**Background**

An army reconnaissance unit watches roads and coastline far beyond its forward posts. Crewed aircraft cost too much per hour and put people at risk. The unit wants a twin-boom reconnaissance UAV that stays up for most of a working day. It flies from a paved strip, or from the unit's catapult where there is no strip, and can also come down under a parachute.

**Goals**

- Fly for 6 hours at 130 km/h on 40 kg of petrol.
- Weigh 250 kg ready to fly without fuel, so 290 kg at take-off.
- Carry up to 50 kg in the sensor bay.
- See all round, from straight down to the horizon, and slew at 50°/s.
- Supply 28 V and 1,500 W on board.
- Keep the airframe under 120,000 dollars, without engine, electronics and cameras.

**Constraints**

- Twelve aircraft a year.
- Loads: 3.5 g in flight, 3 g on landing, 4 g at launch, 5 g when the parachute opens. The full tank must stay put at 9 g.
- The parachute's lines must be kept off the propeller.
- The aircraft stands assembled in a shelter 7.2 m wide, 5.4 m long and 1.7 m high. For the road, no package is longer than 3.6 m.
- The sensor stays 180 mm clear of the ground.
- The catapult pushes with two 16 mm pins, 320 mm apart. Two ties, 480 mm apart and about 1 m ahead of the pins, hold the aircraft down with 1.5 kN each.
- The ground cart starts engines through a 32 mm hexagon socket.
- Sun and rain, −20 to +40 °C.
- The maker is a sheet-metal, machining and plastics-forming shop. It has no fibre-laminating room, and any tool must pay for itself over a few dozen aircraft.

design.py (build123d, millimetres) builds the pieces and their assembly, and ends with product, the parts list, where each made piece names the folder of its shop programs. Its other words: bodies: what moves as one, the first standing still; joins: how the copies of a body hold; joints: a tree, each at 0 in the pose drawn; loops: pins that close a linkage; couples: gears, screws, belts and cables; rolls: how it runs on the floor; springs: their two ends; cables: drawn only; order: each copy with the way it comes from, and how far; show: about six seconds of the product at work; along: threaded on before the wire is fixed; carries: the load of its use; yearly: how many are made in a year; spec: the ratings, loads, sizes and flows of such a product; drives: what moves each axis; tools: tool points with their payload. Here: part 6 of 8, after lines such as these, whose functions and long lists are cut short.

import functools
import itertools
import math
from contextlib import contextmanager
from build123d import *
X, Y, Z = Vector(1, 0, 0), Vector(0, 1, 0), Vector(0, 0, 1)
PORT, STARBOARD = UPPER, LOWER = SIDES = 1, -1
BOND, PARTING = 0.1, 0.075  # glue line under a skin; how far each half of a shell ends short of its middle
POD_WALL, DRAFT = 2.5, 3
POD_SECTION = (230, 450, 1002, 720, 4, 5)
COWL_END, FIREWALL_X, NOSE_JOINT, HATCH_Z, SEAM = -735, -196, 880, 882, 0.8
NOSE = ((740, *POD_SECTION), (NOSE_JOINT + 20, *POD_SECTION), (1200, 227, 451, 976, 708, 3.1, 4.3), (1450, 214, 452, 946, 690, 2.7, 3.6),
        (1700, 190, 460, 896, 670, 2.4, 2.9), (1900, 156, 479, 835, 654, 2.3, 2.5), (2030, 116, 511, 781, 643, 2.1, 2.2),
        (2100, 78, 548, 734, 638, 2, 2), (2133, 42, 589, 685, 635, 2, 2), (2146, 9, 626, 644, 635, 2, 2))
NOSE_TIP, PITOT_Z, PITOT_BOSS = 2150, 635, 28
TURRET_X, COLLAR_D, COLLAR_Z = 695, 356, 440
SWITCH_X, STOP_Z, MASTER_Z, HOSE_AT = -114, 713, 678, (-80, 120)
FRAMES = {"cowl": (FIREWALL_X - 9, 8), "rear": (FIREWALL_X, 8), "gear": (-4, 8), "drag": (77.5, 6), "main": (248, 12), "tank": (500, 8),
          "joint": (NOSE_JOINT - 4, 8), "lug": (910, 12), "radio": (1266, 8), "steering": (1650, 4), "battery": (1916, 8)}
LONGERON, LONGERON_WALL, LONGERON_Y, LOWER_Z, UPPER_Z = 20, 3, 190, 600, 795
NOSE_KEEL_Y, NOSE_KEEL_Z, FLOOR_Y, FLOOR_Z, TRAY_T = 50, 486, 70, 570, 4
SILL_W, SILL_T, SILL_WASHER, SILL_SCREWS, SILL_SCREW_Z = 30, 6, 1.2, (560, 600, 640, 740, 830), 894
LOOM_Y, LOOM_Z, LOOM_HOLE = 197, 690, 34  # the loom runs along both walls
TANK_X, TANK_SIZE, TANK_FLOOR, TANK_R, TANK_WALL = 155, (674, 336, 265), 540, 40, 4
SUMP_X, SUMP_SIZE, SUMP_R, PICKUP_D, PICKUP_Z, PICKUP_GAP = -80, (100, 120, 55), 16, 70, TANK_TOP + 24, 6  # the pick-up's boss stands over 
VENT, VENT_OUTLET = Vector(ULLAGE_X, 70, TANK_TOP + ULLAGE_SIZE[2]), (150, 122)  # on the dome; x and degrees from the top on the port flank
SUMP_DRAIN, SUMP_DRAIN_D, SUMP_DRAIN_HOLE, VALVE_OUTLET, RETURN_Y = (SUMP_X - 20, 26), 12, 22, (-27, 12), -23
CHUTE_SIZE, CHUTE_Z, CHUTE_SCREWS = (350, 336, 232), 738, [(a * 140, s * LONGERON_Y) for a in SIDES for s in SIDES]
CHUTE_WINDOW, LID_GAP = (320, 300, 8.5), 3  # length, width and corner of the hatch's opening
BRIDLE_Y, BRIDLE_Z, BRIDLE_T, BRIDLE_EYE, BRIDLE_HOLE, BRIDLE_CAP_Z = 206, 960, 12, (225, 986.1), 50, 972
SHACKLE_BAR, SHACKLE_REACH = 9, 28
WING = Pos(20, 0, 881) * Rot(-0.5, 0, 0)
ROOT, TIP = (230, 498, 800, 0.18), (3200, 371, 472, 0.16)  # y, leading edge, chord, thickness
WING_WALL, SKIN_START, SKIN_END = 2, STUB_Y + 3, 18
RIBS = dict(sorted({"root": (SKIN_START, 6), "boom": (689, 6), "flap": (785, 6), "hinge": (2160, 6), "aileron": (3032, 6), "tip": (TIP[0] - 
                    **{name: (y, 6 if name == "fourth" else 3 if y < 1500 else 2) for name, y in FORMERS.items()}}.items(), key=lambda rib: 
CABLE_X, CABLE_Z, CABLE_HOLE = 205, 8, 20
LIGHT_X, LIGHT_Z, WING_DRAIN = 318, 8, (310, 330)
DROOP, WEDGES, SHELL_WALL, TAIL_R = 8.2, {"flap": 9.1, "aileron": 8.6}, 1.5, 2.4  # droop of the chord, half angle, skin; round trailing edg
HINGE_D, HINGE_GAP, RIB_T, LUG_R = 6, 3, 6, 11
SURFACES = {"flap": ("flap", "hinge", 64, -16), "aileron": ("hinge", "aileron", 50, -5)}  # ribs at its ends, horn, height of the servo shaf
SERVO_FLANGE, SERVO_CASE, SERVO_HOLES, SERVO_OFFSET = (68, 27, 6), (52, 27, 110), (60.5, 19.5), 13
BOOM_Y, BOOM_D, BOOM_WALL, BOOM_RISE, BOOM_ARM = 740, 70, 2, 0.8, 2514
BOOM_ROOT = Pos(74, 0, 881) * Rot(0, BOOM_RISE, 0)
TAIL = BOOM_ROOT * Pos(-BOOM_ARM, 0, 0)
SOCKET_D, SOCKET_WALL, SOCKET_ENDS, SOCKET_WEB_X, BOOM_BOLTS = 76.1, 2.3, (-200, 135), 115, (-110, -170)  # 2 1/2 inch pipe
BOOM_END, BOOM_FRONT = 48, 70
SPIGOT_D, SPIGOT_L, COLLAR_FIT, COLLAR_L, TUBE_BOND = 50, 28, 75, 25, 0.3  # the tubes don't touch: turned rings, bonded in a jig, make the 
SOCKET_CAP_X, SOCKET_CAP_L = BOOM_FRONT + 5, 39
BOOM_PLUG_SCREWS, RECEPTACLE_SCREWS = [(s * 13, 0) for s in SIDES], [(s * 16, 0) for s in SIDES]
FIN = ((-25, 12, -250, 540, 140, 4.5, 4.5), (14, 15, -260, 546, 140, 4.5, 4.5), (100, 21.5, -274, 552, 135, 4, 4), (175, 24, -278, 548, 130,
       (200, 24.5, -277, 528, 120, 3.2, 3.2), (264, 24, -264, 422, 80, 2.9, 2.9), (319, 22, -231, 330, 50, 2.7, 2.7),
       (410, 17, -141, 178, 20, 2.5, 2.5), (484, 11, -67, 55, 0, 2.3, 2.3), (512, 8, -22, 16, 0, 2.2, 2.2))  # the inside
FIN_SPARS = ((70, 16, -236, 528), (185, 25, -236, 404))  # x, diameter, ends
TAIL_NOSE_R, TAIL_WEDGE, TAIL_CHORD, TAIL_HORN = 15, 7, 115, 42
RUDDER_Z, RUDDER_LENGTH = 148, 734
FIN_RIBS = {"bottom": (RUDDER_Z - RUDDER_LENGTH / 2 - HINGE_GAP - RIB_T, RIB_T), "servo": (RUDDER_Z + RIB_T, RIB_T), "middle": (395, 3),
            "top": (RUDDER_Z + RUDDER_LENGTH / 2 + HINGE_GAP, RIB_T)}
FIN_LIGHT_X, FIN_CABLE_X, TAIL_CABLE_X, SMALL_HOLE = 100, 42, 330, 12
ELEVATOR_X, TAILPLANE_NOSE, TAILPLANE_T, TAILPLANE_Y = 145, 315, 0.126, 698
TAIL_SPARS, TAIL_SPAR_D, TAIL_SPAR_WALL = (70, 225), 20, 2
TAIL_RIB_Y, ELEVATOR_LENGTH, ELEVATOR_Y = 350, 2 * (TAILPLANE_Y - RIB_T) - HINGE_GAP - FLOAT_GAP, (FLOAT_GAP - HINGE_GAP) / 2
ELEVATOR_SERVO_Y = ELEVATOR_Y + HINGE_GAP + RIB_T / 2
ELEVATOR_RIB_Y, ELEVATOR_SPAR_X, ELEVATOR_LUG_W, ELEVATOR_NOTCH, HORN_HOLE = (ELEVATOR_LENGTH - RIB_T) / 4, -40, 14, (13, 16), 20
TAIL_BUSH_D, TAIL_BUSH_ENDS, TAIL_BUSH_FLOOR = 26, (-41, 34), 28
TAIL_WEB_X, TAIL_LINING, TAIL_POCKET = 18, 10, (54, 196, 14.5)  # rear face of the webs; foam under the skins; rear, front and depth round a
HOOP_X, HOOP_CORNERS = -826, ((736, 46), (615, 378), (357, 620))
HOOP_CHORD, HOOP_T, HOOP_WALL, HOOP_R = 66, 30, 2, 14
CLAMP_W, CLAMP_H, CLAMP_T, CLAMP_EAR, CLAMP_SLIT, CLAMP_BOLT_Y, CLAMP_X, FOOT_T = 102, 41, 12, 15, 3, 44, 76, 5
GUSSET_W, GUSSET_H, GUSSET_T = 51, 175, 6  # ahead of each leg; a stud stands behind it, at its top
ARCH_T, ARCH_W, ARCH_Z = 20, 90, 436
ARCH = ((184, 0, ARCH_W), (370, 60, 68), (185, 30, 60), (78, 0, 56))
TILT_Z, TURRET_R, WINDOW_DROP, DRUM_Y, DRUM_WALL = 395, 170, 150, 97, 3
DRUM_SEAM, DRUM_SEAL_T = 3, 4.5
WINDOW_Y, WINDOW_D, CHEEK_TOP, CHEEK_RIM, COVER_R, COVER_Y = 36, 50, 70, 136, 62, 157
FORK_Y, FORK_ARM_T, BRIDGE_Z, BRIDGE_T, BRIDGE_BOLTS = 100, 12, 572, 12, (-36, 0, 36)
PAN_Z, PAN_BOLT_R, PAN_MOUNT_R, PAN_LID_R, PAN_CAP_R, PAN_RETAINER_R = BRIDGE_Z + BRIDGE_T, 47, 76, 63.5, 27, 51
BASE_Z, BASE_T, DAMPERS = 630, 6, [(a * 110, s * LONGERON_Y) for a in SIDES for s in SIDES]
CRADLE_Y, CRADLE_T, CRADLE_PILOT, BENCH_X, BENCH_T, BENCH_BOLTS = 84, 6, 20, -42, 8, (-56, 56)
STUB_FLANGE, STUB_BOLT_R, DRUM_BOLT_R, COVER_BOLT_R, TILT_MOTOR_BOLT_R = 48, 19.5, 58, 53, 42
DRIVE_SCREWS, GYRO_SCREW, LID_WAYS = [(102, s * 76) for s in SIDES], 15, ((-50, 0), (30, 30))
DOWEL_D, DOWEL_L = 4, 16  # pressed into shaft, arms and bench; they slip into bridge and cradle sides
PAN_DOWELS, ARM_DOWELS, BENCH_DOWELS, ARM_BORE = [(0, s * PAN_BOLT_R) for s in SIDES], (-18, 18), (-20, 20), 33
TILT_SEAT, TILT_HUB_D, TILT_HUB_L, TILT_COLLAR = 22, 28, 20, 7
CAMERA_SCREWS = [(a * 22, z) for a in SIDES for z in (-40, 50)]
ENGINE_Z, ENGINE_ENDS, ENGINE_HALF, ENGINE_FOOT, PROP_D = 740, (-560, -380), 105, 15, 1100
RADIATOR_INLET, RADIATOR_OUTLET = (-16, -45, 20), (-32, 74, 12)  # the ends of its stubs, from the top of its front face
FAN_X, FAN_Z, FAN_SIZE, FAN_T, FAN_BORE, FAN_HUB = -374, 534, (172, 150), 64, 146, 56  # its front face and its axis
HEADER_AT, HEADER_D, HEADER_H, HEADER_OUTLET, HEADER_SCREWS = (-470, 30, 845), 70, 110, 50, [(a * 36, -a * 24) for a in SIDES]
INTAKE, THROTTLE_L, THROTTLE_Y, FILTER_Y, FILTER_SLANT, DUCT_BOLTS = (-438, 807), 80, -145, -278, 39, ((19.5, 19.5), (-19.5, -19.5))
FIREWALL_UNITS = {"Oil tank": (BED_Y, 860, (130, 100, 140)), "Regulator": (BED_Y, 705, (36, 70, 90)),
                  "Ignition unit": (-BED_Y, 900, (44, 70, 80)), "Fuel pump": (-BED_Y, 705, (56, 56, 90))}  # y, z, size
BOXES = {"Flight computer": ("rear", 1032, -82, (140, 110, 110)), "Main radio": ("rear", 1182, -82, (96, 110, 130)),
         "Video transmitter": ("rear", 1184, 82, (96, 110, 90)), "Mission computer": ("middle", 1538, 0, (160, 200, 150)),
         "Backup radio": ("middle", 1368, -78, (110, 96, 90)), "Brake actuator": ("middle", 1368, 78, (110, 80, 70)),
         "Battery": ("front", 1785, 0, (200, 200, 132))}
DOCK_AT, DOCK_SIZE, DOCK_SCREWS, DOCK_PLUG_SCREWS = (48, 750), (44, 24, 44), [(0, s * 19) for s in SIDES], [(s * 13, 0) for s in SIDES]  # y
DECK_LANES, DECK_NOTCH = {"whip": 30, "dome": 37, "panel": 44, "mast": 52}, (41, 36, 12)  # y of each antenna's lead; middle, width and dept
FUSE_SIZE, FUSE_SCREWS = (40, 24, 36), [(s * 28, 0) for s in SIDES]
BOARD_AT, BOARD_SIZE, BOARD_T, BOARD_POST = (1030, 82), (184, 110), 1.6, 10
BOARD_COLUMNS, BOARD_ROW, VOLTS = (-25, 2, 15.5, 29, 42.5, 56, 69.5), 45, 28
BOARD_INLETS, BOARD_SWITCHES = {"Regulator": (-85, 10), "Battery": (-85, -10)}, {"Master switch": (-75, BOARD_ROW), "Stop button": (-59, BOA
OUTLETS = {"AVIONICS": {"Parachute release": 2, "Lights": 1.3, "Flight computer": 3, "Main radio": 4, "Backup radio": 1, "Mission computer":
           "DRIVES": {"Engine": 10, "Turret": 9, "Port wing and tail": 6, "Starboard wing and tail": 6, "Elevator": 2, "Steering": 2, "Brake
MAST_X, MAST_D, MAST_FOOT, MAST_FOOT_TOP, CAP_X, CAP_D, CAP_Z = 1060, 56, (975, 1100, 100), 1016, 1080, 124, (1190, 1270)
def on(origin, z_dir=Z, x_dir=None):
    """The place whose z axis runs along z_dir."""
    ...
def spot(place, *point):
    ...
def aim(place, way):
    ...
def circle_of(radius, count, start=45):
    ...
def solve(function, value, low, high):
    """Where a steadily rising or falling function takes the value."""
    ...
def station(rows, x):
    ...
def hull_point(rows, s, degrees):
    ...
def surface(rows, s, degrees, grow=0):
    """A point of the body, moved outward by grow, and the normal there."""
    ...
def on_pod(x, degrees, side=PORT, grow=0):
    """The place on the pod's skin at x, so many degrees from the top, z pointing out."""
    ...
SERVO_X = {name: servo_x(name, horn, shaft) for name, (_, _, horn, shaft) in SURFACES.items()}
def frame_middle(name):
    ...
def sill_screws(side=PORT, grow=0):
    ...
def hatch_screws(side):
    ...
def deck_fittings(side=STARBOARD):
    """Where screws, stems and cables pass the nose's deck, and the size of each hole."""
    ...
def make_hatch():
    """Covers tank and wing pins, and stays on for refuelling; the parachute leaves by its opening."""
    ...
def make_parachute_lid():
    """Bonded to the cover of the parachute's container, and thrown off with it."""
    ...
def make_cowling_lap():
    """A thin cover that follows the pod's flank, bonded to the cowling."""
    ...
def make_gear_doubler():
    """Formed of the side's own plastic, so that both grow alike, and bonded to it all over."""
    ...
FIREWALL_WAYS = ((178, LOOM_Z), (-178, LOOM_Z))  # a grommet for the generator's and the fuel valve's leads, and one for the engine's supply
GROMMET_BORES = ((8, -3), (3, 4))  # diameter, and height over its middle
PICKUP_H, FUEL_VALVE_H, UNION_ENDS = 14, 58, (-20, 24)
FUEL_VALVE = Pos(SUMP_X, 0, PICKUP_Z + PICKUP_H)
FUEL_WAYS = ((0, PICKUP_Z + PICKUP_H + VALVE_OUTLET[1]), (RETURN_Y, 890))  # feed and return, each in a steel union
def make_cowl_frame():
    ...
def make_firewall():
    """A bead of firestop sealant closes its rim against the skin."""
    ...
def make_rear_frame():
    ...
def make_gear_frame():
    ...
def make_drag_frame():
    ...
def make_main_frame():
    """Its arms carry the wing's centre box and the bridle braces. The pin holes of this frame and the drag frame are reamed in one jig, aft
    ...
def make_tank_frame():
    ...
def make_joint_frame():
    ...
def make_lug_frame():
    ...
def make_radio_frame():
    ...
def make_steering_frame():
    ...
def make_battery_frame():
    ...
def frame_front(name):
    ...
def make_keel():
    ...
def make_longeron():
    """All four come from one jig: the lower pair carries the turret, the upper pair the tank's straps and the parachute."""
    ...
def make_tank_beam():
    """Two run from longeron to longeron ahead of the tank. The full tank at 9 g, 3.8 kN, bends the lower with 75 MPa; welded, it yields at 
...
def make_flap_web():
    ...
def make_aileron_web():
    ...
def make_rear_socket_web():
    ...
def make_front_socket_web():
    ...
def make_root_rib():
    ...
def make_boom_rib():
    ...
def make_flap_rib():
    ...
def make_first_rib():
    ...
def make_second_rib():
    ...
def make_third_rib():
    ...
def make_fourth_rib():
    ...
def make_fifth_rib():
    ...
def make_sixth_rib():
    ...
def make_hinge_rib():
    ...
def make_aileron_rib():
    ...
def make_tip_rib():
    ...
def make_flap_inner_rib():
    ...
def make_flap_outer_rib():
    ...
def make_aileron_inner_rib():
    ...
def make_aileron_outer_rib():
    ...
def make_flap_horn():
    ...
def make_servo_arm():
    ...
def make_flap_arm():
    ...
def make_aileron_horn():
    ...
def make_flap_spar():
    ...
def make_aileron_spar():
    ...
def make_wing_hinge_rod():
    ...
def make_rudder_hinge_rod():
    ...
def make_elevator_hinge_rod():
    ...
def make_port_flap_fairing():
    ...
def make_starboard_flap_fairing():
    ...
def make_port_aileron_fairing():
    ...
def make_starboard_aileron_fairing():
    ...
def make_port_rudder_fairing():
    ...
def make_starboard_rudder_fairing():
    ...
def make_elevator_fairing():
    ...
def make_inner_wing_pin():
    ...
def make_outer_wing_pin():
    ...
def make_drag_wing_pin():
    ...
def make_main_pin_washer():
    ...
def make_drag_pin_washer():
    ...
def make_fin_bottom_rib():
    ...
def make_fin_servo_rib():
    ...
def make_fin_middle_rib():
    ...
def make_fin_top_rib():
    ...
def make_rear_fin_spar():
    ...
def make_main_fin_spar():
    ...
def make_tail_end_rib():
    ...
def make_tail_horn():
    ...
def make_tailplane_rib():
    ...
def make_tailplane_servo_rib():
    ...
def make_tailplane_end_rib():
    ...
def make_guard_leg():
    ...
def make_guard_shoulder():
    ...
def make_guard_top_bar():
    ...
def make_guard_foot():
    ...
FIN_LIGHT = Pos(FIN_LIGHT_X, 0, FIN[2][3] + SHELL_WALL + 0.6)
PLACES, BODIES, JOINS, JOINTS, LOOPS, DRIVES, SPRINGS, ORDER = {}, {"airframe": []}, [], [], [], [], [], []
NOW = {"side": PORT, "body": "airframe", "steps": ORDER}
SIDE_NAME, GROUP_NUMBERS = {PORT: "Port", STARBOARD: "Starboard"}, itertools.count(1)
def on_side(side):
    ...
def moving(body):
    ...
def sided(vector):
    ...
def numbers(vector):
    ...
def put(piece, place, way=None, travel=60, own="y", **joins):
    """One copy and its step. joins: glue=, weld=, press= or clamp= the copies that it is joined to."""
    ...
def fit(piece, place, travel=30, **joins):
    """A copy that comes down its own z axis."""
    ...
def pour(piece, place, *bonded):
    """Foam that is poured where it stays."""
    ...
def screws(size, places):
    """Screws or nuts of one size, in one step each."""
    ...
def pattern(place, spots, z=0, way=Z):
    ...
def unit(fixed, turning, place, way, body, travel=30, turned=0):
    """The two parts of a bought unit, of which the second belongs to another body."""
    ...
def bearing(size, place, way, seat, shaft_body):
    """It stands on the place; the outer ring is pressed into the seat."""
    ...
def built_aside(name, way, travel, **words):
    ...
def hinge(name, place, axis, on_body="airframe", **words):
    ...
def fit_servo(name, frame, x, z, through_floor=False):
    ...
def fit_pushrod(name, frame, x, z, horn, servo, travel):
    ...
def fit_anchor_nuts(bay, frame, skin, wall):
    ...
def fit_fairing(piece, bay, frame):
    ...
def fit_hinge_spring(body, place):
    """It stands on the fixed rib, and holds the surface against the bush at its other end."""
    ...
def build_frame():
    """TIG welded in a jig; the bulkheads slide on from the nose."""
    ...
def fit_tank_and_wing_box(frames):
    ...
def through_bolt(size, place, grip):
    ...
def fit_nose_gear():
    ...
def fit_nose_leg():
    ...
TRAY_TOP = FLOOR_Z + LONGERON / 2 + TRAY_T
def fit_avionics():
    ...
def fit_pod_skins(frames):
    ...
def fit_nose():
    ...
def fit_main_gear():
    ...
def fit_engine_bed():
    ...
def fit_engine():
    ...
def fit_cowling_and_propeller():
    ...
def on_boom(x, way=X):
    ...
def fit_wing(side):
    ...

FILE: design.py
def fit_tail_surface(name, frame, length, way, free):
    """Rudder or elevator; the frame lies on the hinge, in the middle of the horn. At the free end the bush's flange lies inside."""
    title = name.split()[-1].capitalize()
    with moving(name), built_aside(name, way, 60):
        plain = put(f"{title} skin", frame)
        ribs = [put("Tail end rib", frame * Pos(0, a * (length - RIB_T) / 2, 0), aim(frame, -Z), glue=plain) for a in SIDES]
        horn = put("Tail horn", frame, aim(frame, -Z), glue=plain)
        for a, seat in zip(SIDES, ribs):
            put("Hinge bush", frame * on((0, a * (length / 2 - RIB_T * (a == free)), 0), free * Y), aim(frame, -free * Y), 12, press=seat)
        put("Hinge bush", frame * on((0, -RIB_T / 2, 0), Y), aim(frame, -Y), 12, press=horn)
        inner = []
        for a in SIDES * (name == "elevator"):
            inner.append(put("Tail end rib", frame * Pos(0, a * ELEVATOR_RIB_Y, 0), aim(frame, -Z), glue=plain))
            put("Hinge bush", frame * on((0, a * (ELEVATOR_RIB_Y - RIB_T / 2), 0), a * Y), aim(frame, -a * Y), 12, press=inner[-1])
            inner += [put("Elevator spar", frame * Pos(ELEVATOR_SPAR_X, a * k * ELEVATOR_RIB_Y, 0), aim(frame, -Z), glue=plain) for k in (0.5, 1.5)]
        put(f"{title} horn skin", frame * Rot(180, 0, 0), aim(frame, -Z), 70, glue=[plain, horn, *ribs, *inner])
    return ribs


def fit_fin(side):
    """Placed as the starboard fin, and mirrored for the port one."""
    hand, base = SIDE_NAME[side], Pos(0, -BOOM_Y, 0) * TAIL
    name, up, cores = f"{hand.lower()} rudder", aim(TAIL, Z), ["Right fin core", "Left fin core"][::side]
    frame, rudder = (base * on((0, 0, z), -Y, X) for z in (FIN_RIBS["servo"][0], RUDDER_Z))
    with on_side(-side), built_aside("boom and fin", -Y, 110):
        boom = put("Boom", base)
        spars = [fit(piece, base * Pos(x, 0, z), 320, glue=boom) for piece, (x, _, z, _) in zip(("Rear fin spar", "Main fin spar"), FIN_SPARS)]
        for x in TAIL_SPARS:
            fit("Tail bush", base * on((ELEVATOR_X + x, 0, 0), -Y), 90, glue=boom)
        ribs = [put(f"Fin {rib} rib", base * Pos(0, 0, z + t / 2), up * math.copysign(1, z), 400 if z > 0 else 20, glue=spars[:1 if rib == "top" else 2])
                for rib, (z, t) in FIN_RIBS.items()]
        for rib, (z, _), x in zip(ribs[1:], list(FIN_RIBS.values())[1:], (FIN_CABLE_X, FIN_LIGHT_X, FIN_LIGHT_X)):
            fit("Small cable bush", base * on((x, 0, z), -Z), 10, press=rib)
        if side == PORT:
            fit("Small cable bush", base * on((TAIL_CABLE_X, BOOM_D / 2 + BOND, 0), Y), 10, press=boom)
        servo = fit_servo(name, frame, TAIL_SERVO_X, 0)
        web = put("Fin web", base * Pos(TAIL_WEB_X, 0, 0), aim(TAIL, -X), glue=ribs)
        with built_aside("inner skin", Y, 80):
            inner = put(f"{hand} fin inner skin", base, glue=[web, *ribs])
            fit_anchor_nuts("rudder", frame, inner, SHELL_WALL)
            core = pour(cores[0], base, inner, *spars)
        with built_aside("outer skin", -Y, 60):
            outer = put(f"{hand} fin outer skin", base, glue=[inner, web, *ribs])
            pour(cores[1], base, outer, core, *spars)
        screws("Button screw M3x8", [base * place for place in fin_screws(STARBOARD, SHELL_WALL + 0.1)])  # on the paint
        fit("Fin light", base * FIN_LIGHT, glue=[outer, inner])
        if side == STARBOARD:
            fit("Fin antenna", base * Pos(FIN_CABLE_X, -5, surface(FIN, station(FIN, FIN_CABLE_X + 7), 0, SHELL_WALL)[0].Z + BOND), glue=outer)
        ends = fit_tail_surface(name, rudder, RUDDER_LENGTH, aim(TAIL, -X), UPPER)
        fit("Rudder hinge rod", base * Pos(0, 0, FIN_RIBS["bottom"][0]), 770)
        screws("Set screw M4x6", [base * on((-HINGE_D / 2 - 6, 0, FIN_RIBS["top"][0] + RIB_T / 2), -X)])
        with moving(name):
            for a, rib in zip(SIDES, ends):
                fit("Rudder tip", rudder * on((0, a * RUDDER_LENGTH / 2, 0), a * Y, X), glue=rib)
        fit_pushrod(name, frame, TAIL_SERVO_X, 0, TAIL_HORN, servo, (-25, 25))
        fit_fairing(f"{hand} rudder fairing", "rudder", frame)
    with on_side(-side):
        screws("Screw M6x25", [base * on((ELEVATOR_X + x, -TAIL_BUSH_ENDS[1], 0), -Y) for x in TAIL_SPARS])
    return boom


def fit_tailplane():
    base = TAIL * Pos(ELEVATOR_X, 0, 0)
    frame = base * Pos(0, ELEVATOR_SERVO_Y, 0)
    middle = put("Tailplane servo rib", frame * Pos(0, RIB_T / 2, 0))
    spars = [fit("Tail spar", base * on((x, 0, 0), Y), 790, glue=middle) for x in TAIL_SPARS]
    servo, ribs = fit_servo("elevator", frame, TAIL_SERVO_X, 0), [middle]
    for s in SIDES:
        for piece, y, t in (("Tailplane rib", TAIL_RIB_Y, 3), ("Tailplane end rib", TAILPLANE_Y - RIB_T / 2, RIB_T)):
            ribs.append(put(piece, base * Pos(0, s * y, 0), s * Y, 440, glue=spars))
            if s == PORT:
                fit("Small cable bush", TAIL * on((TAIL_CABLE_X, y - t / 2, 0), -Y), 10, press=ribs[-1])
        for x, spar in zip(TAIL_SPARS, spars):
            put("Spar plug", base * on((x, s * TAIL_SPAR_LENGTH / 2, 0), -s * Y), s * Y, glue=spar)
    web = put("Tailplane web", base * Pos(TAIL_WEB_X, 0, 0), aim(TAIL, -X), glue=ribs)
    with built_aside("lower skin", aim(TAIL, -Z), 60):
        lower = put("Lower tailplane skin", base * Rot(180, 0, 0), glue=[web, *ribs])
        fit_anchor_nuts("elevator", frame, lower, SHELL_WALL)
        core = pour("Lower tailplane core", base, lower, *spars)
    with built_aside("upper skin", aim(TAIL, Z), 60):
        pour("Upper tailplane core", base, put("Upper tailplane skin", base, glue=[lower, web, *ribs]), core, *spars)
    fit_tail_surface("elevator", base * Pos(0, ELEVATOR_Y, 0), ELEVATOR_LENGTH, aim(TAIL, -X), STARBOARD)
    fit_hinge_spring("elevator", base * on((0, RIB_T - TAILPLANE_Y, 0), Y))
    fit("Elevator hinge rod", base * on((0, -TAILPLANE_Y, 0), Y), 1410)
    screws("Set screw M4x6", [base * on((-HINGE_D / 2 - 6, s * (TAILPLANE_Y - RIB_T / 2), 0), -X) for s in SIDES])
    fit_pushrod("elevator", frame, TAIL_SERVO_X, 0, TAIL_HORN, servo, (-25, 25))
    fit_fairing("Elevator fairing", "elevator", frame)


def fit_tail_and_guard():
    hoop = BOOM_ROOT * Pos(HOOP_X, 0, 0)
    with built_aside("tail", aim(TAIL, -X), 350):
        fit_tailplane()
        for side in SIDES:
            boom = fit_fin(side)
            with on_side(side):
                for x in (-CLAMP_X, CLAMP_X):
                    put("Boom clamp", hoop * Pos(x, BOOM_Y, 0), aim(TAIL, X), 1030, own="x", clamp=boom)
                put("Boom collar", on_boom(SOCKET_ENDS[0] - 1, -X), aim(TAIL, X), 320, glue=boom)
                fit("Boom nose", on_boom(BOOM_FRONT), 40, glue=boom)
                fit("Boom plug", on_boom(BOOM_FRONT + SPIGOT_L))
                screws("Screw M3x10", pattern(on_boom(BOOM_FRONT + SPIGOT_L), BOOM_PLUG_SCREWS, 3))
    for s in SIDES:
        for x in BOOM_BOLTS:
            through_bolt("Screw M8x90", BOOM_ROOT * Pos(x, s * BOOM_Y, 0), SOCKET_D)
    with built_aside("guard", aim(hoop, Z), 60):
        top = put("Guard top bar", hoop * hoop_run(2)[0])
        for side in SIDES:
            with on_side(side):
                shoulder = put("Guard shoulder", hoop * hoop_run(1)[0], Y, own="x", weld=top)
                leg = put("Guard leg", hoop * hoop_run(0)[0], -Z, own="x", weld=shoulder)
                foot = put("Guard foot", hoop * Pos(0, BOOM_Y, CLAMP_H), -Z, weld=leg)
                put("Guard gusset", hoop * hoop_run(0)[0], aim(hoop, X), weld=[leg, foot])
                fit("Guard stud", hoop * hoop_run(0)[0] * on((-HOOP_CHORD / 2, 0, GUSSET_H), -X), weld=leg)
    for side in SIDES:
        with on_side(side):
            for x, y in CLAMP_BOLTS:
                screws("Screw M6x60" if y > 0 else "Screw M6x20", [hoop * Pos(x, BOOM_Y + y, CLAMP_H + FOOT_T)])


# ---- Turret

PAN, TILT = Pos(TURRET_X, 0, PAN_Z), Pos(TURRET_X, 0, TILT_Z)
TRUNNION = TILT * on((0, 0, 0), Y, -X)


def fit_drum():
    """The drum is closed in dry air, with sealant on the screws of its halves and shafts."""
    bench = put("Optical bench", TILT * Pos(BENCH_X, 0, 0))
    back = TILT * on((BENCH_X - BENCH_T, 0, 0), -X, Y)
    for piece, s in (("Day camera", PORT), ("Thermal imager", STARBOARD)):
        put(piece, TILT * Pos(BENCH_X, s * WINDOW_Y, 0), X)
        screws("Screw M4x14", pattern(back, [(s * WINDOW_Y + y, -z) for y, z in CAMERA_SCREWS]))
    fit("Desiccant", back * Pos(0, 72, 0), glue=bench)
    fit("Gyro", back * Pos(0, -4, 0))
    screws("Screw M3x10", pattern(back, [(s * GYRO_SCREW, -4) for s in SIDES], 3))
    face = CRADLE_Y + CRADLE_T
    for side in SIDES:
        with on_side(side):
            for z in BENCH_DOWELS:
                fit("Turret dowel", TILT * on((BENCH_X - BENCH_T / 2, face - DOWEL_L, z), Y), press=bench)
            put("Cradle side", TILT * on((0, face - CRADLE_T / 2, 0), -Y, X), Y, own="z")
            screws("Button screw M4x12", [TILT * on((BENCH_X - BENCH_T / 2, face, z), Y) for z in BENCH_BOLTS])
            with built_aside("tilt shaft", Y, 30):
                fit("Shaft gland", TRUNNION * on((0, 0, face - 4), -Z), press=put("Tilt shaft", TRUNNION))
            screws("Screw M4x12", pattern(TRUNNION, circle_of(STUB_BOLT_R, 4), face + 5))
            for place in pattern(TRUNNION, circle_of(DRUM_BOLT_R, 4), face):
                fit("Drum spacer", place)
            with built_aside("drum half", Y, 150):
                half = put(f"{SIDE_NAME[side]} drum half", TILT)
                fit("Day window" if side == PORT else "Thermal window", TILT * WINDOW_FLAT * Pos(0, WINDOW_Y, DRUM_WALL + BOND / 2), glue=half)
                fit("Tilt seal", TRUNNION * Pos(0, 0, DRUM_Y), glue=half)
                if side == PORT:
                    put("Drum seal", TILT * Pos(0, DRUM_SEAM / 2, 0), -Y, 20, glue=half)
            screws("Button screw M4x12", pattern(TRUNNION, circle_of(DRUM_BOLT_R, 4), DRUM_Y + 0.08))  # on the paint


def fit_fork():
    with moving("turret tilt"):
        fit_drum()
    face = FORK_Y + FORK_ARM_T
    for side in SIDES:
        with on_side(side):
            with built_aside("fork arm", Y, 50):
                arm = put("Fork arm", TRUNNION * Pos(0, 0, FORK_Y), own="x")
                bearing("6805", TRUNNION * Pos(0, 0, FORK_Y), -Z, arm, "turret tilt")
                for x in ARM_DOWELS:
                    fit("Turret dowel", Pos(TURRET_X + x, FORK_MIDDLE, BRIDGE_Z - DOWEL_L / 2), press=arm)
            seat = TRUNNION * Pos(0, 0, face)
            if side == PORT:
                housing = fit("Tilt motor housing", seat)
                screws("Screw M4x14", pattern(seat, circle_of(TILT_MOTOR_BOLT_R, 4, 0), 5))
                parts = unit("Tilt stator", "Tilt rotor", seat * Pos(0, 0, 4), Y, "turret tilt")
                JOINS.append([parts[0], housing, "glue"])
                DRIVES.append({"joint": "turret tilt", "by": parts, "rated": 0.8, "peak": 2, "speed": 60, "brake": False})
            else:
                parts = unit("Tilt read head", "Tilt encoder ring", seat, Y, "turret tilt")
                screws("Screw M4x12", pattern(seat, circle_of(TILT_MOTOR_BOLT_R, 4, 0), 3))
            with moving("turret tilt"):
                fit("Tilt hub", seat * Pos(0, 0, 4), glue=parts[1])
                screws("Set screw M4x6", [seat * on((TILT_SEAT / 2 + 6, 0, 4 + TILT_HUB_L + TILT_COLLAR / 2), X)])
            put("Turret cheek", TRUNNION, Y, 80, own="x")
            fit("Side cover", TRUNNION * Pos(0, 0, COVER_Y - 1))
            screws("Screw M4x55", pattern(TRUNNION, circle_of(COVER_BOLT_R, 4), COVER_Y + 2))


def fit_turret():
    with built_aside("turret", -Z, 280):
        housing = put("Pan housing", PAN)
        bearing("SX011814", PAN * Pos(0, 0, 14), Z, housing, "turret pan")
        fit("Bearing retainer", PAN * Pos(0, 0, 24), 70)
        screws("Screw M3x10", pattern(PAN, circle_of(PAN_RETAINER_R, 4), 27))
        with moving("turret pan"):
            shaft = put("Pan shaft", PAN, -Z)
            fit("Pan spacer", PAN * Pos(0, 0, 24), 70)
        motor = unit("Pan stator", "Pan rotor", PAN * Pos(0, 0, 32), Z, "turret pan", 60)
        JOINS.extend([[motor[0], housing, "glue"], [motor[1], shaft, "glue"]])
        with moving("turret pan"):
            cap = fit("Pan cap", PAN * Pos(0, 0, 57))
            screws("Screw M4x25", pattern(PAN, circle_of(PAN_CAP_R, 4), 67))
            fit("Pan encoder ring", PAN * Pos(0, 0, 62), glue=cap)
            for place in pattern(PAN, PAN_DOWELS, DOWEL_L / 2, -Z):
                fit("Turret dowel", place, press=shaft)
            put("Fork bridge", PAN * Pos(0, 0, -BRIDGE_T), -Z)
            screws("Screw M5x20", pattern(PAN, circle_of(PAN_BOLT_R, 4), -BRIDGE_T, -Z))
            with built_aside("fork", -Z, 60):
                fit_fork()
            screws("Screw M5x25", pattern(PAN, [(x, s * FORK_MIDDLE) for x in BRIDGE_BOLTS for s in SIDES]))
        lid = PAN * Pos(0, 0, 80)
        with built_aside("lid", Z, 30):
            plate = put("Pan lid", lid)
            for place in pattern(lid, LID_WAYS, 3):
                fit("Small cable bush", place, 10, press=plate)
            put("Pan read head", lid, -Z)
            screws("Screw M3x10", pattern(lid, [(44, s * 9) for s in SIDES], 3))
        screws("Screw M4x12", pattern(lid, circle_of(PAN_LID_R, 4, 0), 3))
        JOINS.append([unit("Slip ring", "Slip ring rotor", lid * Pos(0, 0, 3), Z, "turret pan")[1], cap, "glue"])
        screws("Button screw M3x8", pattern(lid, circle_of(17.5, 3, 0), 6))
    screws("Screw M5x20", pattern(Pos(TURRET_X, 0, BASE_Z), circle_of(PAN_MOUNT_R, 4), BASE_T))
    hinge("turret pan", PAN, Z)
    hinge("turret tilt", TILT, -Y, "turret pan", range=[-20, 100])
    DRIVES.append({"joint": "turret pan", "by": motor, "rated": 2, "peak": 4, "speed": 60, "brake": False})


def fit_parachute_and_hatch():
    parachute = fit("Parachute", Pos(TURRET_X, 0, 0), 300)
    screws("Screw M6x25", pattern(Pos(TURRET_X, 0, UPPER_Z + LONGERON / 2), CHUTE_SCREWS, 3))
    put("Parachute lid", Pos(), Z, glue=parachute)
    for k, side in enumerate(SIDES, 1):
        for place in sill_screws(side, -POD_WALL - SILL_WASHER - BOND):
            fit("Sill washer", place, 10, glue=f"Sill-{k}")
    put("Hatch", Pos(), Z, 140)
    screws("Button screw M4x12", hatch_screws(PORT) + hatch_screws(STARBOARD))
    for s in SIDES:
        eye = Pos(BRIDLE_EYE[0], s * BRIDLE_Y, BRIDLE_EYE[1])
        fit("Bridle cap", Pos(BRIDLE_EYE[0], s * BRIDLE_Y, BRIDLE_CAP_Z), 45)
        fit("Bridle shackle", eye, 35)
        through_bolt("Screw M10x45", eye * on((0, 0, 0), s * Y), BRIDLE_T + 2 * SHACKLE_BAR)


frame_copies = build_frame()
fit_tank_and_wing_box(frame_copies)
fit_avionics()
fit_engine_bed()
fit_pod_skins(frame_copies)
fit_nose_gear()
fit_nose_leg()
fit_nose()
fit_main_gear()
fit_engine()
fit_cowling_and_propeller()
for wing_side in SIDES:
    with on_side(wing_side):
        fit_wing(wing_side)
fit_turret()
fit_parachute_and_hatch()
fit_tail_and_guard()


def copies(piece, shape):
    return [place * shape for place in PLACES[piece]]



CABLES = []
POWER, DATA, COAX, HOSE, ORANGE, RED = "black rubber", "grey plastic", "#b9a27c plastic", "#26282c plastic", "#d8702a plastic", "#a02820 plastic"

def cable(d, finish, *corners, frame=Pos(), ends_on=None):
    """Straight from corner to corner, with a bend of a little over three diameters' radius at each."""
    points = [sided(spot(frame, *corner)) for corner in corners]
    ways = [(b - a).normalized() for a, b in zip(points, points[1:])]
    through = [[NOW["body"], points[0], ways[0]]]
    for corner, before, after in zip(points[1:], ways, ways[1:]):
        back = d * max(3.3 * math.tan(math.radians(before.get_angle(after)) / 2), 1)
        through += [[NOW["body"], corner - before * back, before], [NOW["body"], corner + after * back, after]]
    through.append([ends_on or NOW["body"], points[-1], ways[-1]])
    CABLES.append({"d": d, "finish": finish, "through": [[body, [round(v, 2) for v in at], numbers(way)] for body, at, way in through]})


def riser(x, y, z, level):
    return [(x, y, z), (x, y, level)]


def board_plug(name, level):
    """A lead rises from its socket on the power board."""
    sockets = {**BOARD_INLETS, **BOARD_SWITCHES, **{load: (x, s * BOARD_ROW) for s, row in zip(SIDES, OUTLETS.values()) for x, load in zip(BOARD_COLUMNS, row)}}
    x, y = sockets[name]
    return riser(BOARD_AT[0] + x + 3, BOARD_AT[1] + y, TRAY_TOP + BOARD_POST + BOARD_T + (16 if name in BOARD_INLETS else 12), level)


def box_plug(name, degrees, level, radius=8):
    """A lead rises from the plug of an avionics box, on the side that it leaves by."""
    _, x, y, size = BOXES[name]
    dx, dy = circle_of(radius, 1, degrees)[0]
    return riser(x + dx, y + dy, TRAY_TOP + size[2], level)


def loom(side, lane, end):
    """The way aft along a wall, through a bush in each bulkhead, to x = end."""
    dy, dz = [(0, 0), *circle_of(9.5, 6, 0), (0, 13)][lane]
    return [(x, side * (y + dy), LOOM_Z + dz) for x, y in ((frame_front("lug") + 34 + dy, LOOM_Y), (end, LOOM_Y))]


def deck_lead(name, height):
    """Up through a hole in the nose's deck."""
    place = deck_fittings()[name][0]
    return [spot(place, 0, 0, -30), spot(place, 0, 0, height)]


def under_deck(x, y):
    s = station(NOSE, x)
    return surface(NOSE, s, solve(lambda a: hull_point(NOSE, s, a)[1], y, 0, 90), -POD_WALL - DECK_NOTCH[2] / 2)[0]


def wire_shell():
    """Each line to the nose's shell is parted at the dock. Beyond it they are clipped to the shell, and slide through the bulkheads' notches."""
    top, bottom, x = DOCK_AT[1] + DOCK_SIZE[1] / 2, DOCK_AT[1] - DOCK_SIZE[1] / 2, frame_front("battery") + DOCK_SIZE[2] - 12
    starts = ((5, COAX, box_plug("Main radio", 40, 820)), (4, COAX, box_plug("Video transmitter", 290, 812)), (3, COAX, box_plug("Flight computer", 330, 835)),
              (3, COAX, box_plug("Backup radio", 0, 770)), (3, POWER, board_plug("Lights", 828)), (4, HOSE, box_plug("Flight computer", 285, 784)),
              (2.5, POWER, box_plug("Flight computer", 0, 842, radius=0)))
    for (d, finish, start), at in zip(starts, [(0, 0), *circle_of(8, 6, 0)]):
        cable(d, finish, *start, *[spot(DOCK, *at, z) for z in (-110, -14)])
    ends = {"whip": (3, deck_lead("whip", -8)), "dome": (3, deck_lead("dome", 9)), "panel": (4, deck_lead("panel", 14.5)),
            "mast": (5, riser(MAST_X, -12, CAP_Z[0] + 22, MAST_FOOT_TOP - 52)[::-1])}
    for name, (d, end) in ends.items():
        y = DECK_LANES[name]
        notches = [under_deck(frame_middle(frame) + a * 12, y) for frame in ("battery", "steering", "radio") if FRAMES[frame][0] > Vector(end[0]).X for a in SIDES]
        cable(d, COAX, (x, y, top), (x, y, under_deck(x, y).Z), *notches[1:], *end)
    cable(3, POWER, (x, DOCK_AT[0] - DOCK_SIZE[0] / 2, top - 4), *deck_lead("beacon", -10))
    for d, finish, y, z in ((4, HOSE, DOCK_AT[0] - 8, PITOT_Z), (2.5, POWER, DOCK_AT[0] + 4, PITOT_Z + 7)):
        cable(d, finish, (x + 4, y, bottom), (x + 4, y, bottom - 16), (2060, 0, z), (NOSE_TIP - 9, 0, z))


def wire_nose():
    fuse = frame_front("battery") + FUSE_SIZE[2]

    def through_fuse(y, level):
        return [(fuse, y, FLOOR_Z), (fuse + 22, y, FLOOR_Z), (fuse + 22, y, level)]
    cable(5, RED, *box_plug("Battery", 0, 742), *through_fuse(-3, 742)[::-1])
    for finish, dx, start, level in ((POWER, -3, box_plug("Battery", 270, 796), 796), (RED, 4.2, [*through_fuse(5, 752), (1780, 12, 788)], 788)):
        cable(5, finish, *start, *[(x + dx, y, z) for x, y, z in board_plug("Battery", level)[::-1]])
    for name, degrees, level in (("Flight computer", 90, 762), ("Main radio", 130, 750), ("Backup radio", 180, 762), ("Mission computer", 130, 752), ("Video transmitter", 150, 700)):
        cable(4, POWER, *board_plug(name, level), *box_plug(name, degrees, level)[::-1])
    cable(4, POWER, *board_plug("Brakes", 690), (1260, 12, 690), *box_plug("Brake actuator", 230, 690)[::-1])
    for (a, here), (b, there), level in ((("Flight computer", 0), ("Main radio", 190), 732), (("Flight computer", 30), ("Mission computer", 200), 745),
                                         (("Mission computer", 300), ("Backup radio", 70), 745), (("Mission computer", 170), ("Video transmitter", 340), 746),
                                         (("Mission computer", 80), ("Brake actuator", 0), 760)):
        cable(3, DATA, *box_plug(a, here, level), *box_plug(b, there, level)[::-1])
    for d, finish, y, start in ((3.5, POWER, 3, [*board_plug("Steering", 660), (1125, 3, 660)]), (3, DATA, -3, [*box_plug("Flight computer", 60, 714), (1125, -3, 714)])):
        cable(d, finish, *start, (1270, y, 650), (STEER_PLUG.X, y, 650), STEER_PLUG + Y * y)
    release = TURRET_X + CHUTE_SIZE[0] / 2
    cable(3, DATA, *box_plug("Flight computer", 120, 770), (release, -75, 770))
    cable(2.5, POWER, *board_plug("Parachute release", 770), (release, 100, 770))


def wire_pod():
    slot, plug = (TANK_SIZE[1] / 2 + LONGERON_Y - LONGERON / 2) / 2, spot(WING, CABLE_X, SKIN_START - 34, CABLE_Z)
    regulator, ignition = (unit_plug(name) for name in ("Regulator", "Ignition unit"))
    way = (FIREWALL_WAYS[0][0], LOOM_Z + GROMMET_BORES[0][1])
    cable(8, POWER, *board_plug("Regulator", LOOM_Z), *loom(PORT, 0, -30), (-130, *way), (regulator.X - 34, *way), regulator + (-34, 6, 0), regulator + (0, 6, 0))
    for (d, dz), (finish, lane, start) in zip(GROMMET_BORES, ((POWER, 0, board_plug("Engine", 706)), (DATA, 2, box_plug("Flight computer", 210, 712)))):
        way = (FIREWALL_WAYS[1][0], LOOM_Z + dz)
        cable(d, finish, *start, *loom(STARBOARD, lane, -30), (-90, *way), (-244 + 3 * dz, *way), (-290, -186, 840 + 3 * dz), ignition + (-36 - 2 * dz, -6, dz * 1.5), ignition + (0, -6, dz * 1.5))
    for name, lane, z, length, level in (("Stop button", 1, STOP_Z, 28, 640), ("Master switch", 6, MASTER_Z, 24, 625)):
        y = length - POD_SECTION[0]
        cable(3, POWER, *board_plug(name, level), (974, 55, level), (952, 20, level), (952, -165, level), *loom(STARBOARD, lane, -30), (SWITCH_X + 30, y + 11, z), (SWITCH_X, y + 11, z), (SWITCH_X, y, z))
    for side in SIDES:
        leads = [(6, POWER, 3, 0.5, -3.5, board_plug(f"{SIDE_NAME[side]} wing and tail", 740)),
                 (3, DATA, 4, -6, 1.5, box_plug("Flight computer", *((150, 749) if side == PORT else (245, 725)))),
                 (2.5, POWER, 7, -3, 5.5, [(x - 1.5 - 1.3 * side, y, z) for x, y, z in board_plug("Lights", 778 + 3 * side)]),
                 *[(3.5, POWER, 6, -4.5, -3.5, board_plug("Elevator", 730))] * (side == PORT)]
        for d, finish, lane, dx, dz, start in leads:
            x = 195 + 5 * dx
            cable(d, finish, *start, *loom(side, lane, x), (x, side * slot, 750), *[(plug.X + dx, side * y, plug.Z + dz) for y in (slot - 4 - dz, plug.Y)])
        arch = [(-width / 2 - 4, y, ARCH_Z + z) for stations in spring_path(ARCH, ARCH_W)[1:3] for _, y, z, _, width in stations[2::2]][:-3]
        aft = HOSE_AT[0]
        outside = [(aft, slot, 640), (aft, slot, 545), (*HOSE_AT, 520), (*HOSE_AT, ARCH_Z - 6), (aft + 16, 200, ARCH_Z - 6), *arch, (-72, LEG_Y + 21, AXLE_Z + 66), (-72, LEG_Y + 21, AXLE_Z + 32)]
        cable(5, ORANGE, *box_plug("Brake actuator", *((90, 700) if side == PORT else (290, 704))), *[(1410, -10, 704)] * (side < 0), (1410 if side < 0 else 1368, side * 150, 702), (1250, side * 162, 676),
              *loom(side, 5, aft), *[(x, side * y, z) for x, y, z in outside])


def fit_bridle_and_vent():
    """The bridle's webbing lies on the hatch, from the parachute to the shackles, round whose bows it is sewn."""
    gap, cap = TURRET_X - (CHUTE_WINDOW[0] - LID_GAP) / 2, PICKUP_Z + 7
    for s in SIDES:
        cable(2, ORANGE, (gap + 12, s * 100, CHUTE_Z + CHUTE_SIZE[2] - 4), (gap + 12, s * 100, 976), (gap, s * 100, 984), (gap, s * 100, 1002), (gap - 60, s * 120, 994),
              (BRIDLE_EYE[0] + SHACKLE_REACH + BRIDLE_T / 2 + SHACKLE_BAR, s * BRIDLE_Y, BRIDLE_EYE[1]))
    vent, slot = on_pod(*VENT_OUTLET), (TANK_SIZE[1] / 2 + LONGERON_Y - LONGERON / 2) / 2
    cable(4, HOSE, VENT + Z * 14, VENT + Z * 34, (VENT_OUTLET[0], slot, VENT.Z + 34), (VENT_OUTLET[0], slot, 570), spot(vent, 0, 0, -26), spot(vent, 0, 0, -8))
    cable(2.5, DATA, *box_plug("Flight computer", 180, 756), (968, 140, 748), *loom(PORT, 2, SUMP_X + 14), (SUMP_X, 174, 740), (SUMP_X, 174, cap), (SUMP_X, 31, cap))


def unit_plug(name):
    y, z, size = FIREWALL_UNITS[name]
    return Vector(FRAMES["cowl"][0] - size[0], y, z)


def wire_engine():
    regulator, ignition, pump, oil = (unit_plug(name) for name in ("Regulator", "Ignition unit", "Fuel pump", "Oil tank"))
    generator, injector, face = Vector(ENGINE_ENDS[1] + 70, 10, ENGINE_Z), Vector(INTAKE[0], THROTTLE_Y, INTAKE[1] + 30), ignition + X * 12
    cable(8, POWER, generator, generator + X * 36, regulator + (-33, -6, 0), regulator + (0, -6, 0))
    cable(3, POWER, ignition + (0, 2, -7), ignition + (-22, 2, -7), pump + (-14, 0, 7), pump + (0, 0, 7))
    cable(3, POWER, ignition + (0, 7, 0), ignition + (-44, 7, 0), oil + (-18, -70, 55), oil + (-18, -6, 0), oil + (0, -6, 0))
    cable(3, POWER, ignition + (0, 2, 7), ignition + (-70, 2, 7), injector + (0, 10, 50), injector + (0, 10, 0))
    cable(3, DATA, ignition + (0, -2, -3), ignition + (-90, -2, -3), (ENGINE_ENDS[1] - 6, -20, ENGINE_Z + 120), (ENGINE_ENDS[1] - 6, -15, ENGINE_Z + 86.7))
    servo = Vector(INTAKE[0] + 30 + THROTTLE_POST_H + RIB_T + SERVO_CASE[2], THROTTLE_Y, INTAKE[1] + SERVO_OFFSET + 7)
    cable(3.5, POWER, servo, servo + X * 24, ignition + (13, -24, -40 - 16), ignition + (24, -24, -40))
    for k, z in enumerate((22, -22)):
        plug, lead = Vector(ENGINE_ENDS[0] + 90, 126, ENGINE_Z + z), face + (0, 10 - 20 * k, 28 + 4 * k)
        cable(6, RED, lead, lead - X * 40, (-360, 90, 950 + 10 * k), (plug.X + 20 * k, 156 + 14 * k, 850), plug + Y * (30 + 14 * k), plug)
    # Feed and return wear fire sleeves behind the firewall; the return carries vapour from the injector's regulator back to the tank.
    (feed, back), (front, rear) = FUEL_WAYS, (FIREWALL_X - z for z in UNION_ENDS)
    cable(8, HOSE, (SUMP_X + VALVE_OUTLET[0], *feed), (front, *feed))
    cable(8, HOSE, (rear, *feed), (rear - 32, *feed), (-256, -30, 780), pump + (-40, 6, 48), pump + (-40, 6, -3), pump + (0, 6, -3))
    cable(6, HOSE, injector + (-16, -10, 0), injector + (-16, -10, 76), (-400, -90, 925), (-300, back[0], 925), (rear - 30, *back), (rear, *back))
    cable(6, HOSE, (front, *back), (SUMP_X, *back), spot(FUEL_VALVE, 0, RETURN_Y, 0))
    way, coil = (FIREWALL_WAYS[0][0], LOOM_Z + GROMMET_BORES[1][1]), spot(FUEL_VALVE, 0, 0, FUEL_VALVE_H)
    cable(3, POWER, face + (0, 20, -40), face + (0, 20, -60), (-232, 20, 772), (-232, way[0], 772), (-232, *way), (-165, *way), (-150, 172, 830), (-150, 172, coil.Z + 16), coil + Z * 16, coil)
    cable(6, HOSE, pump + (0, -6, -3), pump + (-66, -6, -3), (-335, -105, 870), injector + (0, -10, 34), injector + (0, -10, 0))
    cable(4, HOSE, oil + (0, 5, 0), oil + (-24, 5, 0), (ENGINE_ENDS[1] - 6, 40, ENGINE_Z + 114), (ENGINE_ENDS[1] - 6, 29, ENGINE_Z + 83))
    inlet, spout = spot(RADIATOR, *RADIATOR_INLET), Vector(HEADER_AT) + (HEADER_D / 2 + 22, 0, HEADER_OUTLET)
    cable(16, HOSE, spout, spout + X * 40, (inlet.X, inlet.Y, spout.Z), inlet)
    cable(16, HOSE, COOLANT_IN, spot(RADIATOR, *RADIATOR_OUTLET))
    fan, lead = Vector(FAN_X - FAN_T + 16, FAN_SIZE[0] / 2, FAN_Z), regulator + (12, 14, -32)
    cable(5, POWER, lead, lead - X * 30, (-330, 145, 620), (fan.X, 145, fan.Z), fan)


def wire_wing_and_tail(side):
    lanes = [(CABLE_X + x, CABLE_Z + z) for x, z in circle_of(3.6, 5, 0)]
    socket, plug = SKIN_START + 17, SERVO_OFFSET + 7
    (x, z), window = lanes[0], TIP[0] - 45
    cable(2.5, POWER, (x, socket, z), (x, window, z), (LIGHT_X, window, LIGHT_Z), (LIGHT_X, TIP[0] - 10, LIGHT_Z), frame=WING)
    for (x, z), (kind, (_, outer, _, shaft)) in zip((lanes[3], lanes[4]), SURFACES.items()):
        end = Vector(SERVO_X[kind] + plug, sum(RIBS[outer]) + SERVO_CASE[2], shaft)
        cable(4, POWER, (x, socket, z), (x, end.Y + 20, z), end + Y * 20, end, frame=WING)

    def down_the_boom(lane, y):
        """The wing's lead ends on the receptacle. The tail's starts on the boom's plug, and passes its bolts, spars and bushes; in the tail's frame."""
        (x, z), pin = lanes[lane], math.copysign(3.5, y)
        end = spot(WING.inverse() * on_boom(SOCKET_CAP_X + SOCKET_CAP_L), pin, 0, 12)
        cable(4, POWER, (x, socket, z), (x, sum(RIBS["boom"]) + 3, z), (x, end.Y, end.Z), end, frame=WING)
        return [(BOOM_ARM + BOOM_FRONT + SPIGOT_L - 12, BOOM_Y + pin, 0), (BOOM_ARM + 20, BOOM_Y + pin, 0), (BOOM_ARM - 60, BOOM_Y + y, 18)]
    rudder = Vector(TAIL_SERVO_X + plug, BOOM_Y, sum(FIN_RIBS["servo"]) + SERVO_CASE[2])
    fin = [(FIN_SPARS[0][0] - 4, -18, 18), (FIN_CABLE_X - 7, -11, 18), (FIN_CABLE_X, 0, 110), (FIN_CABLE_X, 0, 220), (FIN_SPARS[0][0], -14, 292)]
    cable(4, POWER, *down_the_boom(2, -18), *[(x, BOOM_Y + y, z) for x, y, z in fin], rudder + (-6, 0, 22), rudder - X * 6, frame=TAIL)
    cable(2.5, POWER, rudder + X * 6, rudder + (6, 0, 50), (FIN_LIGHT_X, BOOM_Y + 3, 370), (FIN_LIGHT_X, BOOM_Y + 3.5, FIN[2][3] + SHELL_WALL), frame=TAIL)
    if side == PORT:
        elevator = Vector(ELEVATOR_X + TAIL_SERVO_X + plug, ELEVATOR_SERVO_Y + RIB_T + SERVO_CASE[2], 0)
        cable(4, POWER, *down_the_boom(1, 18), (TAIL_CABLE_X + 35, BOOM_Y + 18, 18), (TAIL_CABLE_X, BOOM_Y + 18, 0), (TAIL_CABLE_X, elevator.Y + 22, 0), elevator + Y * 22, elevator, frame=TAIL)


def wire_turret():
    drive, centre, lid = Vector(TURRET_X + DRIVE_SCREWS[0][0], 0, BASE_Z + BASE_T + 46), Vector(TURRET_X, 0, 0), PAN_Z + 80

    def from_drive(x, y, level):
        return riser(drive.X + x, y, drive.Z, level)
    cable(6, POWER, *board_plug("Turret", 670), (1015, 10, 670), (930, 10, 670), (870, 5, 708), *from_drive(5, 5, 708)[::-1])
    cable(4, DATA, *box_plug("Mission computer", 240, 751), (1130, -20, 756), (930, -20, 712), *from_drive(5, -5, 712)[::-1])
    cable(5, POWER, *from_drive(-6, 0, 714), *riser(TURRET_X, 0, lid + 31, 714)[::-1])
    cable(4, POWER, *from_drive(-3, -7, 700), (TURRET_X, -40, 700), *riser(TURRET_X - 50, 0, PAN_Z + 57, 700)[::-1])
    cable(2, DATA, *from_drive(-3, 7, 695), centre + (30, 30, 695), centre + (30, 30, lid - 7), centre + (40, 14, lid - 7))
    for side in SIDES:
        with on_side(side), moving("turret pan"):
            def down_the_fork(x, y):
                """From the slip ring under the bridge, through the arm's window and down inside the cheek."""
                return [(x, 2, PAN_Z + 58 - TILT_Z), (x, 2, TURRET_R + 3.3), (x, 50, TURRET_R + 3.3), (x, FORK_Y - 4, 146), (x, y, 146)]
            end = FORK_Y + 45
            cable(3, DATA, *down_the_fork(-2, end), (0, end, 0), (0, WINDOW_Y + 34, 0), frame=TILT, ends_on="turret tilt")
            if side == PORT:
                cable(2.5, POWER, *down_the_fork(2, end), (6, end, 28), (6, FORK_Y + FORK_ARM_T + 24, 28), frame=TILT)
            else:
                cable(2, DATA, *down_the_fork(2, FORK_Y + 22), (10, FORK_Y + 22, 28.3), frame=TILT)
    with moving("turret tilt"):
        cable(2.5, DATA, (-25, 20, 96), (-25, 20, 118), (-92, 0, 96), (-92, 0, 4), (BENCH_X - BENCH_T - 24, 0, 4), frame=TILT)


wire_nose()
wire_shell()
wire_pod()
fit_bridle_and_vent()
wire_engine()
for wing_side in SIDES:
    with on_side(wing_side):
        wire_wing_and_tail(wing_side)
wire_turret()


if __name__ == "__main__":
    assembly = Compound(children=[
        *copies("Port side", make_port_side()),  # Port side
        *copies("Starboard side", make_starboard_side()),  # Starboard side
        *copies("Port nose half", make_port_nose_half()),  # Port nose half
        *copies("Starboard nose half", make_starboard_nose_half()),  # Starboard nose half
        *copies("Hatch", make_hatch()),  # Hatch
        *copies("Parachute lid", make_parachute_lid()),  # Parachute lid
        *copies("Port cowling", make_port_cowling()),  # Port cowling
        *copies("Starboard cowling", make_starboard_cowling()),  # Starboard cowling
        *copies("Cowling lap", make_cowling_lap()),  # Cowling lap
        *copies("Gear doubler", make_gear_doubler()),  # Gear doubler
        *copies("Port upper wing skin", make_port_upper_wing_skin()),  # Port upper wing skin
        *copies("Port lower wing skin", make_port_lower_wing_skin()),  # Port lower wing skin
        *copies("Starboard upper wing skin", make_starboard_upper_wing_skin()),  # Starboard upper wing skin
        *copies("Starboard lower wing skin", make_starboard_lower_wing_skin()),  # Starboard lower wing skin
        *copies("Flap skin A", make_flap_skin_a()),  # Flap skin A
        *copies("Flap skin B", make_flap_skin_b()),  # Flap skin B
        *copies("Aileron skin A", make_aileron_skin_a()),  # Aileron skin A
        *copies("Aileron skin B", make_aileron_skin_b()),  # Aileron skin B
        *copies("Port fin inner skin", make_port_fin_inner_skin()),  # Port fin inner skin
        *copies("Port fin outer skin", make_port_fin_outer_skin()),  # Port fin outer skin
        *copies("Starboard fin inner skin", make_starboard_fin_inner_skin()),  # Starboard fin inner skin
        *copies("Starboard fin outer skin", make_starboard_fin_outer_skin()),  # Starboard fin outer skin
        *copies("Rudder skin", make_rudder_skin()),  # Rudder skin
        *copies("Rudder horn skin", make_rudder_horn_skin()),  # Rudder horn skin
        *copies("Elevator skin", make_elevator_skin()),  # Elevator skin
        *copies("Elevator horn skin", make_elevator_horn_skin()),  # Elevator horn skin
        *copies("Upper tailplane skin", make_upper_tailplane_skin()),  # Upper tailplane skin
        *copies("Lower tailplane skin", make_lower_tailplane_skin()),  # Lower tailplane skin
        *copies("Upper root panel", make_upper_root_panel()),  # Upper root panel
        *copies("Lower root panel", make_lower_root_panel()),  # Lower root panel
        *copies("Upper tip panel", make_upper_tip_panel()),  # Upper tip panel
        *copies("Lower tip panel", make_lower_tip_panel()),  # Lower tip panel
        *copies("Cowl frame", make_cowl_frame()),  # Cowl frame
        *copies("Firewall", make_firewall()),  # Firewall
        *copies("Rear frame", make_rear_frame()),  # Rear frame
        *copies("Gear frame", make_gear_frame()),  # Gear frame
        *copies("Drag frame", make_drag_frame()),  # Drag frame
        *copies("Main frame", make_main_frame()),  # Main frame
        *copies("Tank frame", make_tank_frame()),  # Tank frame
        *copies("Joint frame", make_joint_frame()),  # Joint frame
        *copies("Lug frame", make_lug_frame()),  # Lug frame
        *copies("Radio frame", make_radio_frame()),  # Radio frame
        *copies("Steering frame", make_steering_frame()),  # Steering frame
        *copies("Battery frame", make_battery_frame()),  # Battery frame
        *copies("Keel", make_keel()),  # Keel
        *copies("Longeron", make_longeron()),  # Longeron
        *copies("Tank beam", make_tank_beam()),  # Tank beam
        *copies("Tank post", make_tank_post()),  # Tank post
        *copies("Nose keel", make_nose_keel()),  # Nose keel
        *copies("Floor beam", make_floor_beam()),  # Floor beam
        *copies("Sill", make_sill()),  # Sill
        *copies("Engine brace", make_engine_brace()),  # Engine brace
        *copies("Wing brace", make_wing_brace()),  # Wing brace
        *copies("Bridle brace", make_bridle_brace()),  # Bridle brace
        *copies("Tank brace", make_tank_brace()),  # Tank brace
        *copies("Bay brace", make_bay_brace()),  # Bay brace
        *copies("Nose brace", make_nose_brace()),  # Nose brace
        *copies("Belly cover", make_belly_cover()),  # Belly cover
        *copies("Belly post", make_belly_post()),  # Belly post
        *copies("Rear tray", make_rear_tray()),  # Rear tray
        *copies("Middle tray", make_middle_tray()),  # Middle tray
        *copies("Front tray", make_front_tray()),  # Front tray
        *copies("Power board", make_power_board()),  # Power board
        *copies("Trim plate", make_trim_plate()),  # Trim plate
        *copies("Dock bracket", make_dock_bracket()),  # Dock bracket
        *copies("Tank", make_tank()),  # Tank
        *copies("Tank strap", make_tank_strap()),  # Tank strap
        *copies("Catapult lug", make_catapult_lug()),  # Catapult lug
        *copies("Lug spacer", make_lug_spacer()),  # Lug spacer
        *copies("Retaining washer", make_retaining_washer()),  # Retaining washer
        *copies("Bridle cap", make_bridle_cap()),  # Bridle cap
        *copies("Mast foot", make_mast_foot()),  # Mast foot
        *copies("Mast", make_mast()),  # Mast
        *copies("Cap base", make_cap_base()),  # Cap base
        *copies("Antenna cap", make_antenna_cap()),  # Antenna cap
        *copies("Panel radome", make_panel_radome()),  # Panel radome
        *copies("Satellite dome", make_satellite_dome()),  # Satellite dome
        *copies("Main spar", make_main_spar()),  # Main spar
        *copies("Drag spar", make_drag_spar()),  # Drag spar
        *copies("Flap web", make_flap_web()),  # Flap web
        *copies("Aileron web", make_aileron_web()),  # Aileron web
        *copies("Torque tube", make_torque_tube()),  # Torque tube
        *copies("Rear socket web", make_rear_socket_web()),  # Rear socket web
        *copies("Front socket web", make_front_socket_web()),  # Front socket web
        *copies("Root rib", make_root_rib()),  # Root rib
        *copies("Boom rib", make_boom_rib()),  # Boom rib
        *copies("Flap rib", make_flap_rib()),  # Flap rib
        *copies("First rib", make_first_rib()),  # First rib
        *copies("Second rib", make_second_rib()),  # Second rib
        *copies("Third rib", make_third_rib()),  # Third rib
        *copies("Fourth rib", make_fourth_rib()),  # Fourth rib
        *copies("Fifth rib", make_fifth_rib()),  # Fifth rib
        *copies("Sixth rib", make_sixth_rib()),  # Sixth rib
        *copies("Hinge rib", make_hinge_rib()),  # Hinge rib
        *copies("Aileron rib", make_aileron_rib()),  # Aileron rib
        *copies("Tip rib", make_tip_rib()),  # Tip rib
        *copies("Flap inner rib", make_flap_inner_rib()),  # Flap inner rib
        *copies("Flap middle rib", make_flap_middle_rib()),  # Flap middle rib
        *copies("Flap outer rib", make_flap_outer_rib()),  # Flap outer rib
        *copies("Aileron inner rib", make_aileron_inner_rib()),  # Aileron inner rib
        *copies("Aileron outer rib", make_aileron_outer_rib()),  # Aileron outer rib
        *copies("Flap horn", make_flap_horn()),  # Flap horn
        *copies("Aileron horn", make_aileron_horn()),  # Aileron horn

        *copies("Flap spar", make_flap_spar()),  # Flap spar
        *copies("Aileron spar", make_aileron_spar()),  # Aileron spar
        *copies("Hinge bush", make_hinge_bush()),  # Hinge bush
        *copies("Hinge spring", make_hinge_spring()),  # Hinge spring
        *copies("Wing hinge rod", make_wing_hinge_rod()),  # Wing hinge rod
        *copies("Rudder hinge rod", make_rudder_hinge_rod()),  # Rudder hinge rod
        *copies("Elevator hinge rod", make_elevator_hinge_rod()),  # Elevator hinge rod
        *copies("Servo arm", make_servo_arm()),  # Servo arm
        *copies("Flap arm", make_flap_arm()),  # Flap arm
        *copies("Port flap fairing", make_port_flap_fairing()),  # Port flap fairing
        *copies("Starboard flap fairing", make_starboard_flap_fairing()),  # Starboard flap fairing
        *copies("Port aileron fairing", make_port_aileron_fairing()),  # Port aileron fairing
        *copies("Starboard aileron fairing", make_starboard_aileron_fairing()),  # Starboard aileron fairing
        *copies("Port rudder fairing", make_port_rudder_fairing()),  # Port rudder fairing
        *copies("Starboard rudder fairing", make_starboard_rudder_fairing()),  # Starboard rudder fairing
        *copies("Elevator fairing", make_elevator_fairing()),  # Elevator fairing
        *copies("Centre plate", make_centre_plate()),  # Centre plate
        *copies("Box spacer", make_box_spacer()),  # Box spacer
        *copies("Drag tie", make_drag_tie()),  # Drag tie
        *copies("Tie spacer", make_tie_spacer()),  # Tie spacer
        *copies("Inner wing pin", make_inner_wing_pin()),  # Inner wing pin
        *copies("Outer wing pin", make_outer_wing_pin()),  # Outer wing pin
        *copies("Drag wing pin", make_drag_wing_pin()),  # Drag wing pin
        *copies("Main pin washer", make_main_pin_washer()),  # Main pin washer
        *copies("Drag pin washer", make_drag_pin_washer()),  # Drag pin washer
        *copies("Boom socket", make_boom_socket()),  # Boom socket
        *copies("Socket cap", make_socket_cap()),  # Socket cap
        *copies("Socket bush", make_socket_bush()),  # Socket bush
        *copies("Boom", make_boom()),  # Boom
        *copies("Boom nose", make_boom_nose()),  # Boom nose
        *copies("Boom collar", make_boom_collar()),  # Boom collar
        *copies("Tail bush", make_tail_bush()),  # Tail bush
        *copies("Fin bottom rib", make_fin_bottom_rib()),  # Fin bottom rib
        *copies("Fin servo rib", make_fin_servo_rib()),  # Fin servo rib
        *copies("Fin middle rib", make_fin_middle_rib()),  # Fin middle rib
        *copies("Fin top rib", make_fin_top_rib()),  # Fin top rib
        *copies("Rear fin spar", make_rear_fin_spar()),  # Rear fin spar
        *copies("Main fin spar", make_main_fin_spar()),  # Main fin spar
        *copies("Tail end rib", make_tail_end_rib()),  # Tail end rib
        *copies("Tail horn", make_tail_horn()),  # Tail horn
        *copies("Elevator spar", make_elevator_spar()),  # Elevator spar
        *copies("Rudder tip", make_rudder_tip()),  # Rudder tip
        *copies("Tailplane rib", make_tailplane_rib()),  # Tailplane rib
        *copies("Tailplane servo rib", make_tailplane_servo_rib()),  # Tailplane servo rib
        *copies("Tailplane end rib", make_tailplane_end_rib()),  # Tailplane end rib
        *copies("Tail spar", make_tail_spar()),  # Tail spar
        *copies("Tailplane web", make_tailplane_web()),  # Tailplane web
        *copies("Fin web", make_fin_web()),  # Fin web
        *copies("Spar plug", make_spar_plug()),  # Spar plug
        *copies("Guard leg", make_guard_leg()),  # Guard leg
        *copies("Guard shoulder", make_guard_shoulder()),  # Guard shoulder
        *copies("Guard top bar", make_guard_top_bar()),  # Guard top bar
        *copies("Guard foot", make_guard_foot()),  # Guard foot
        *copies("Guard gusset", make_guard_gusset()),  # Guard gusset
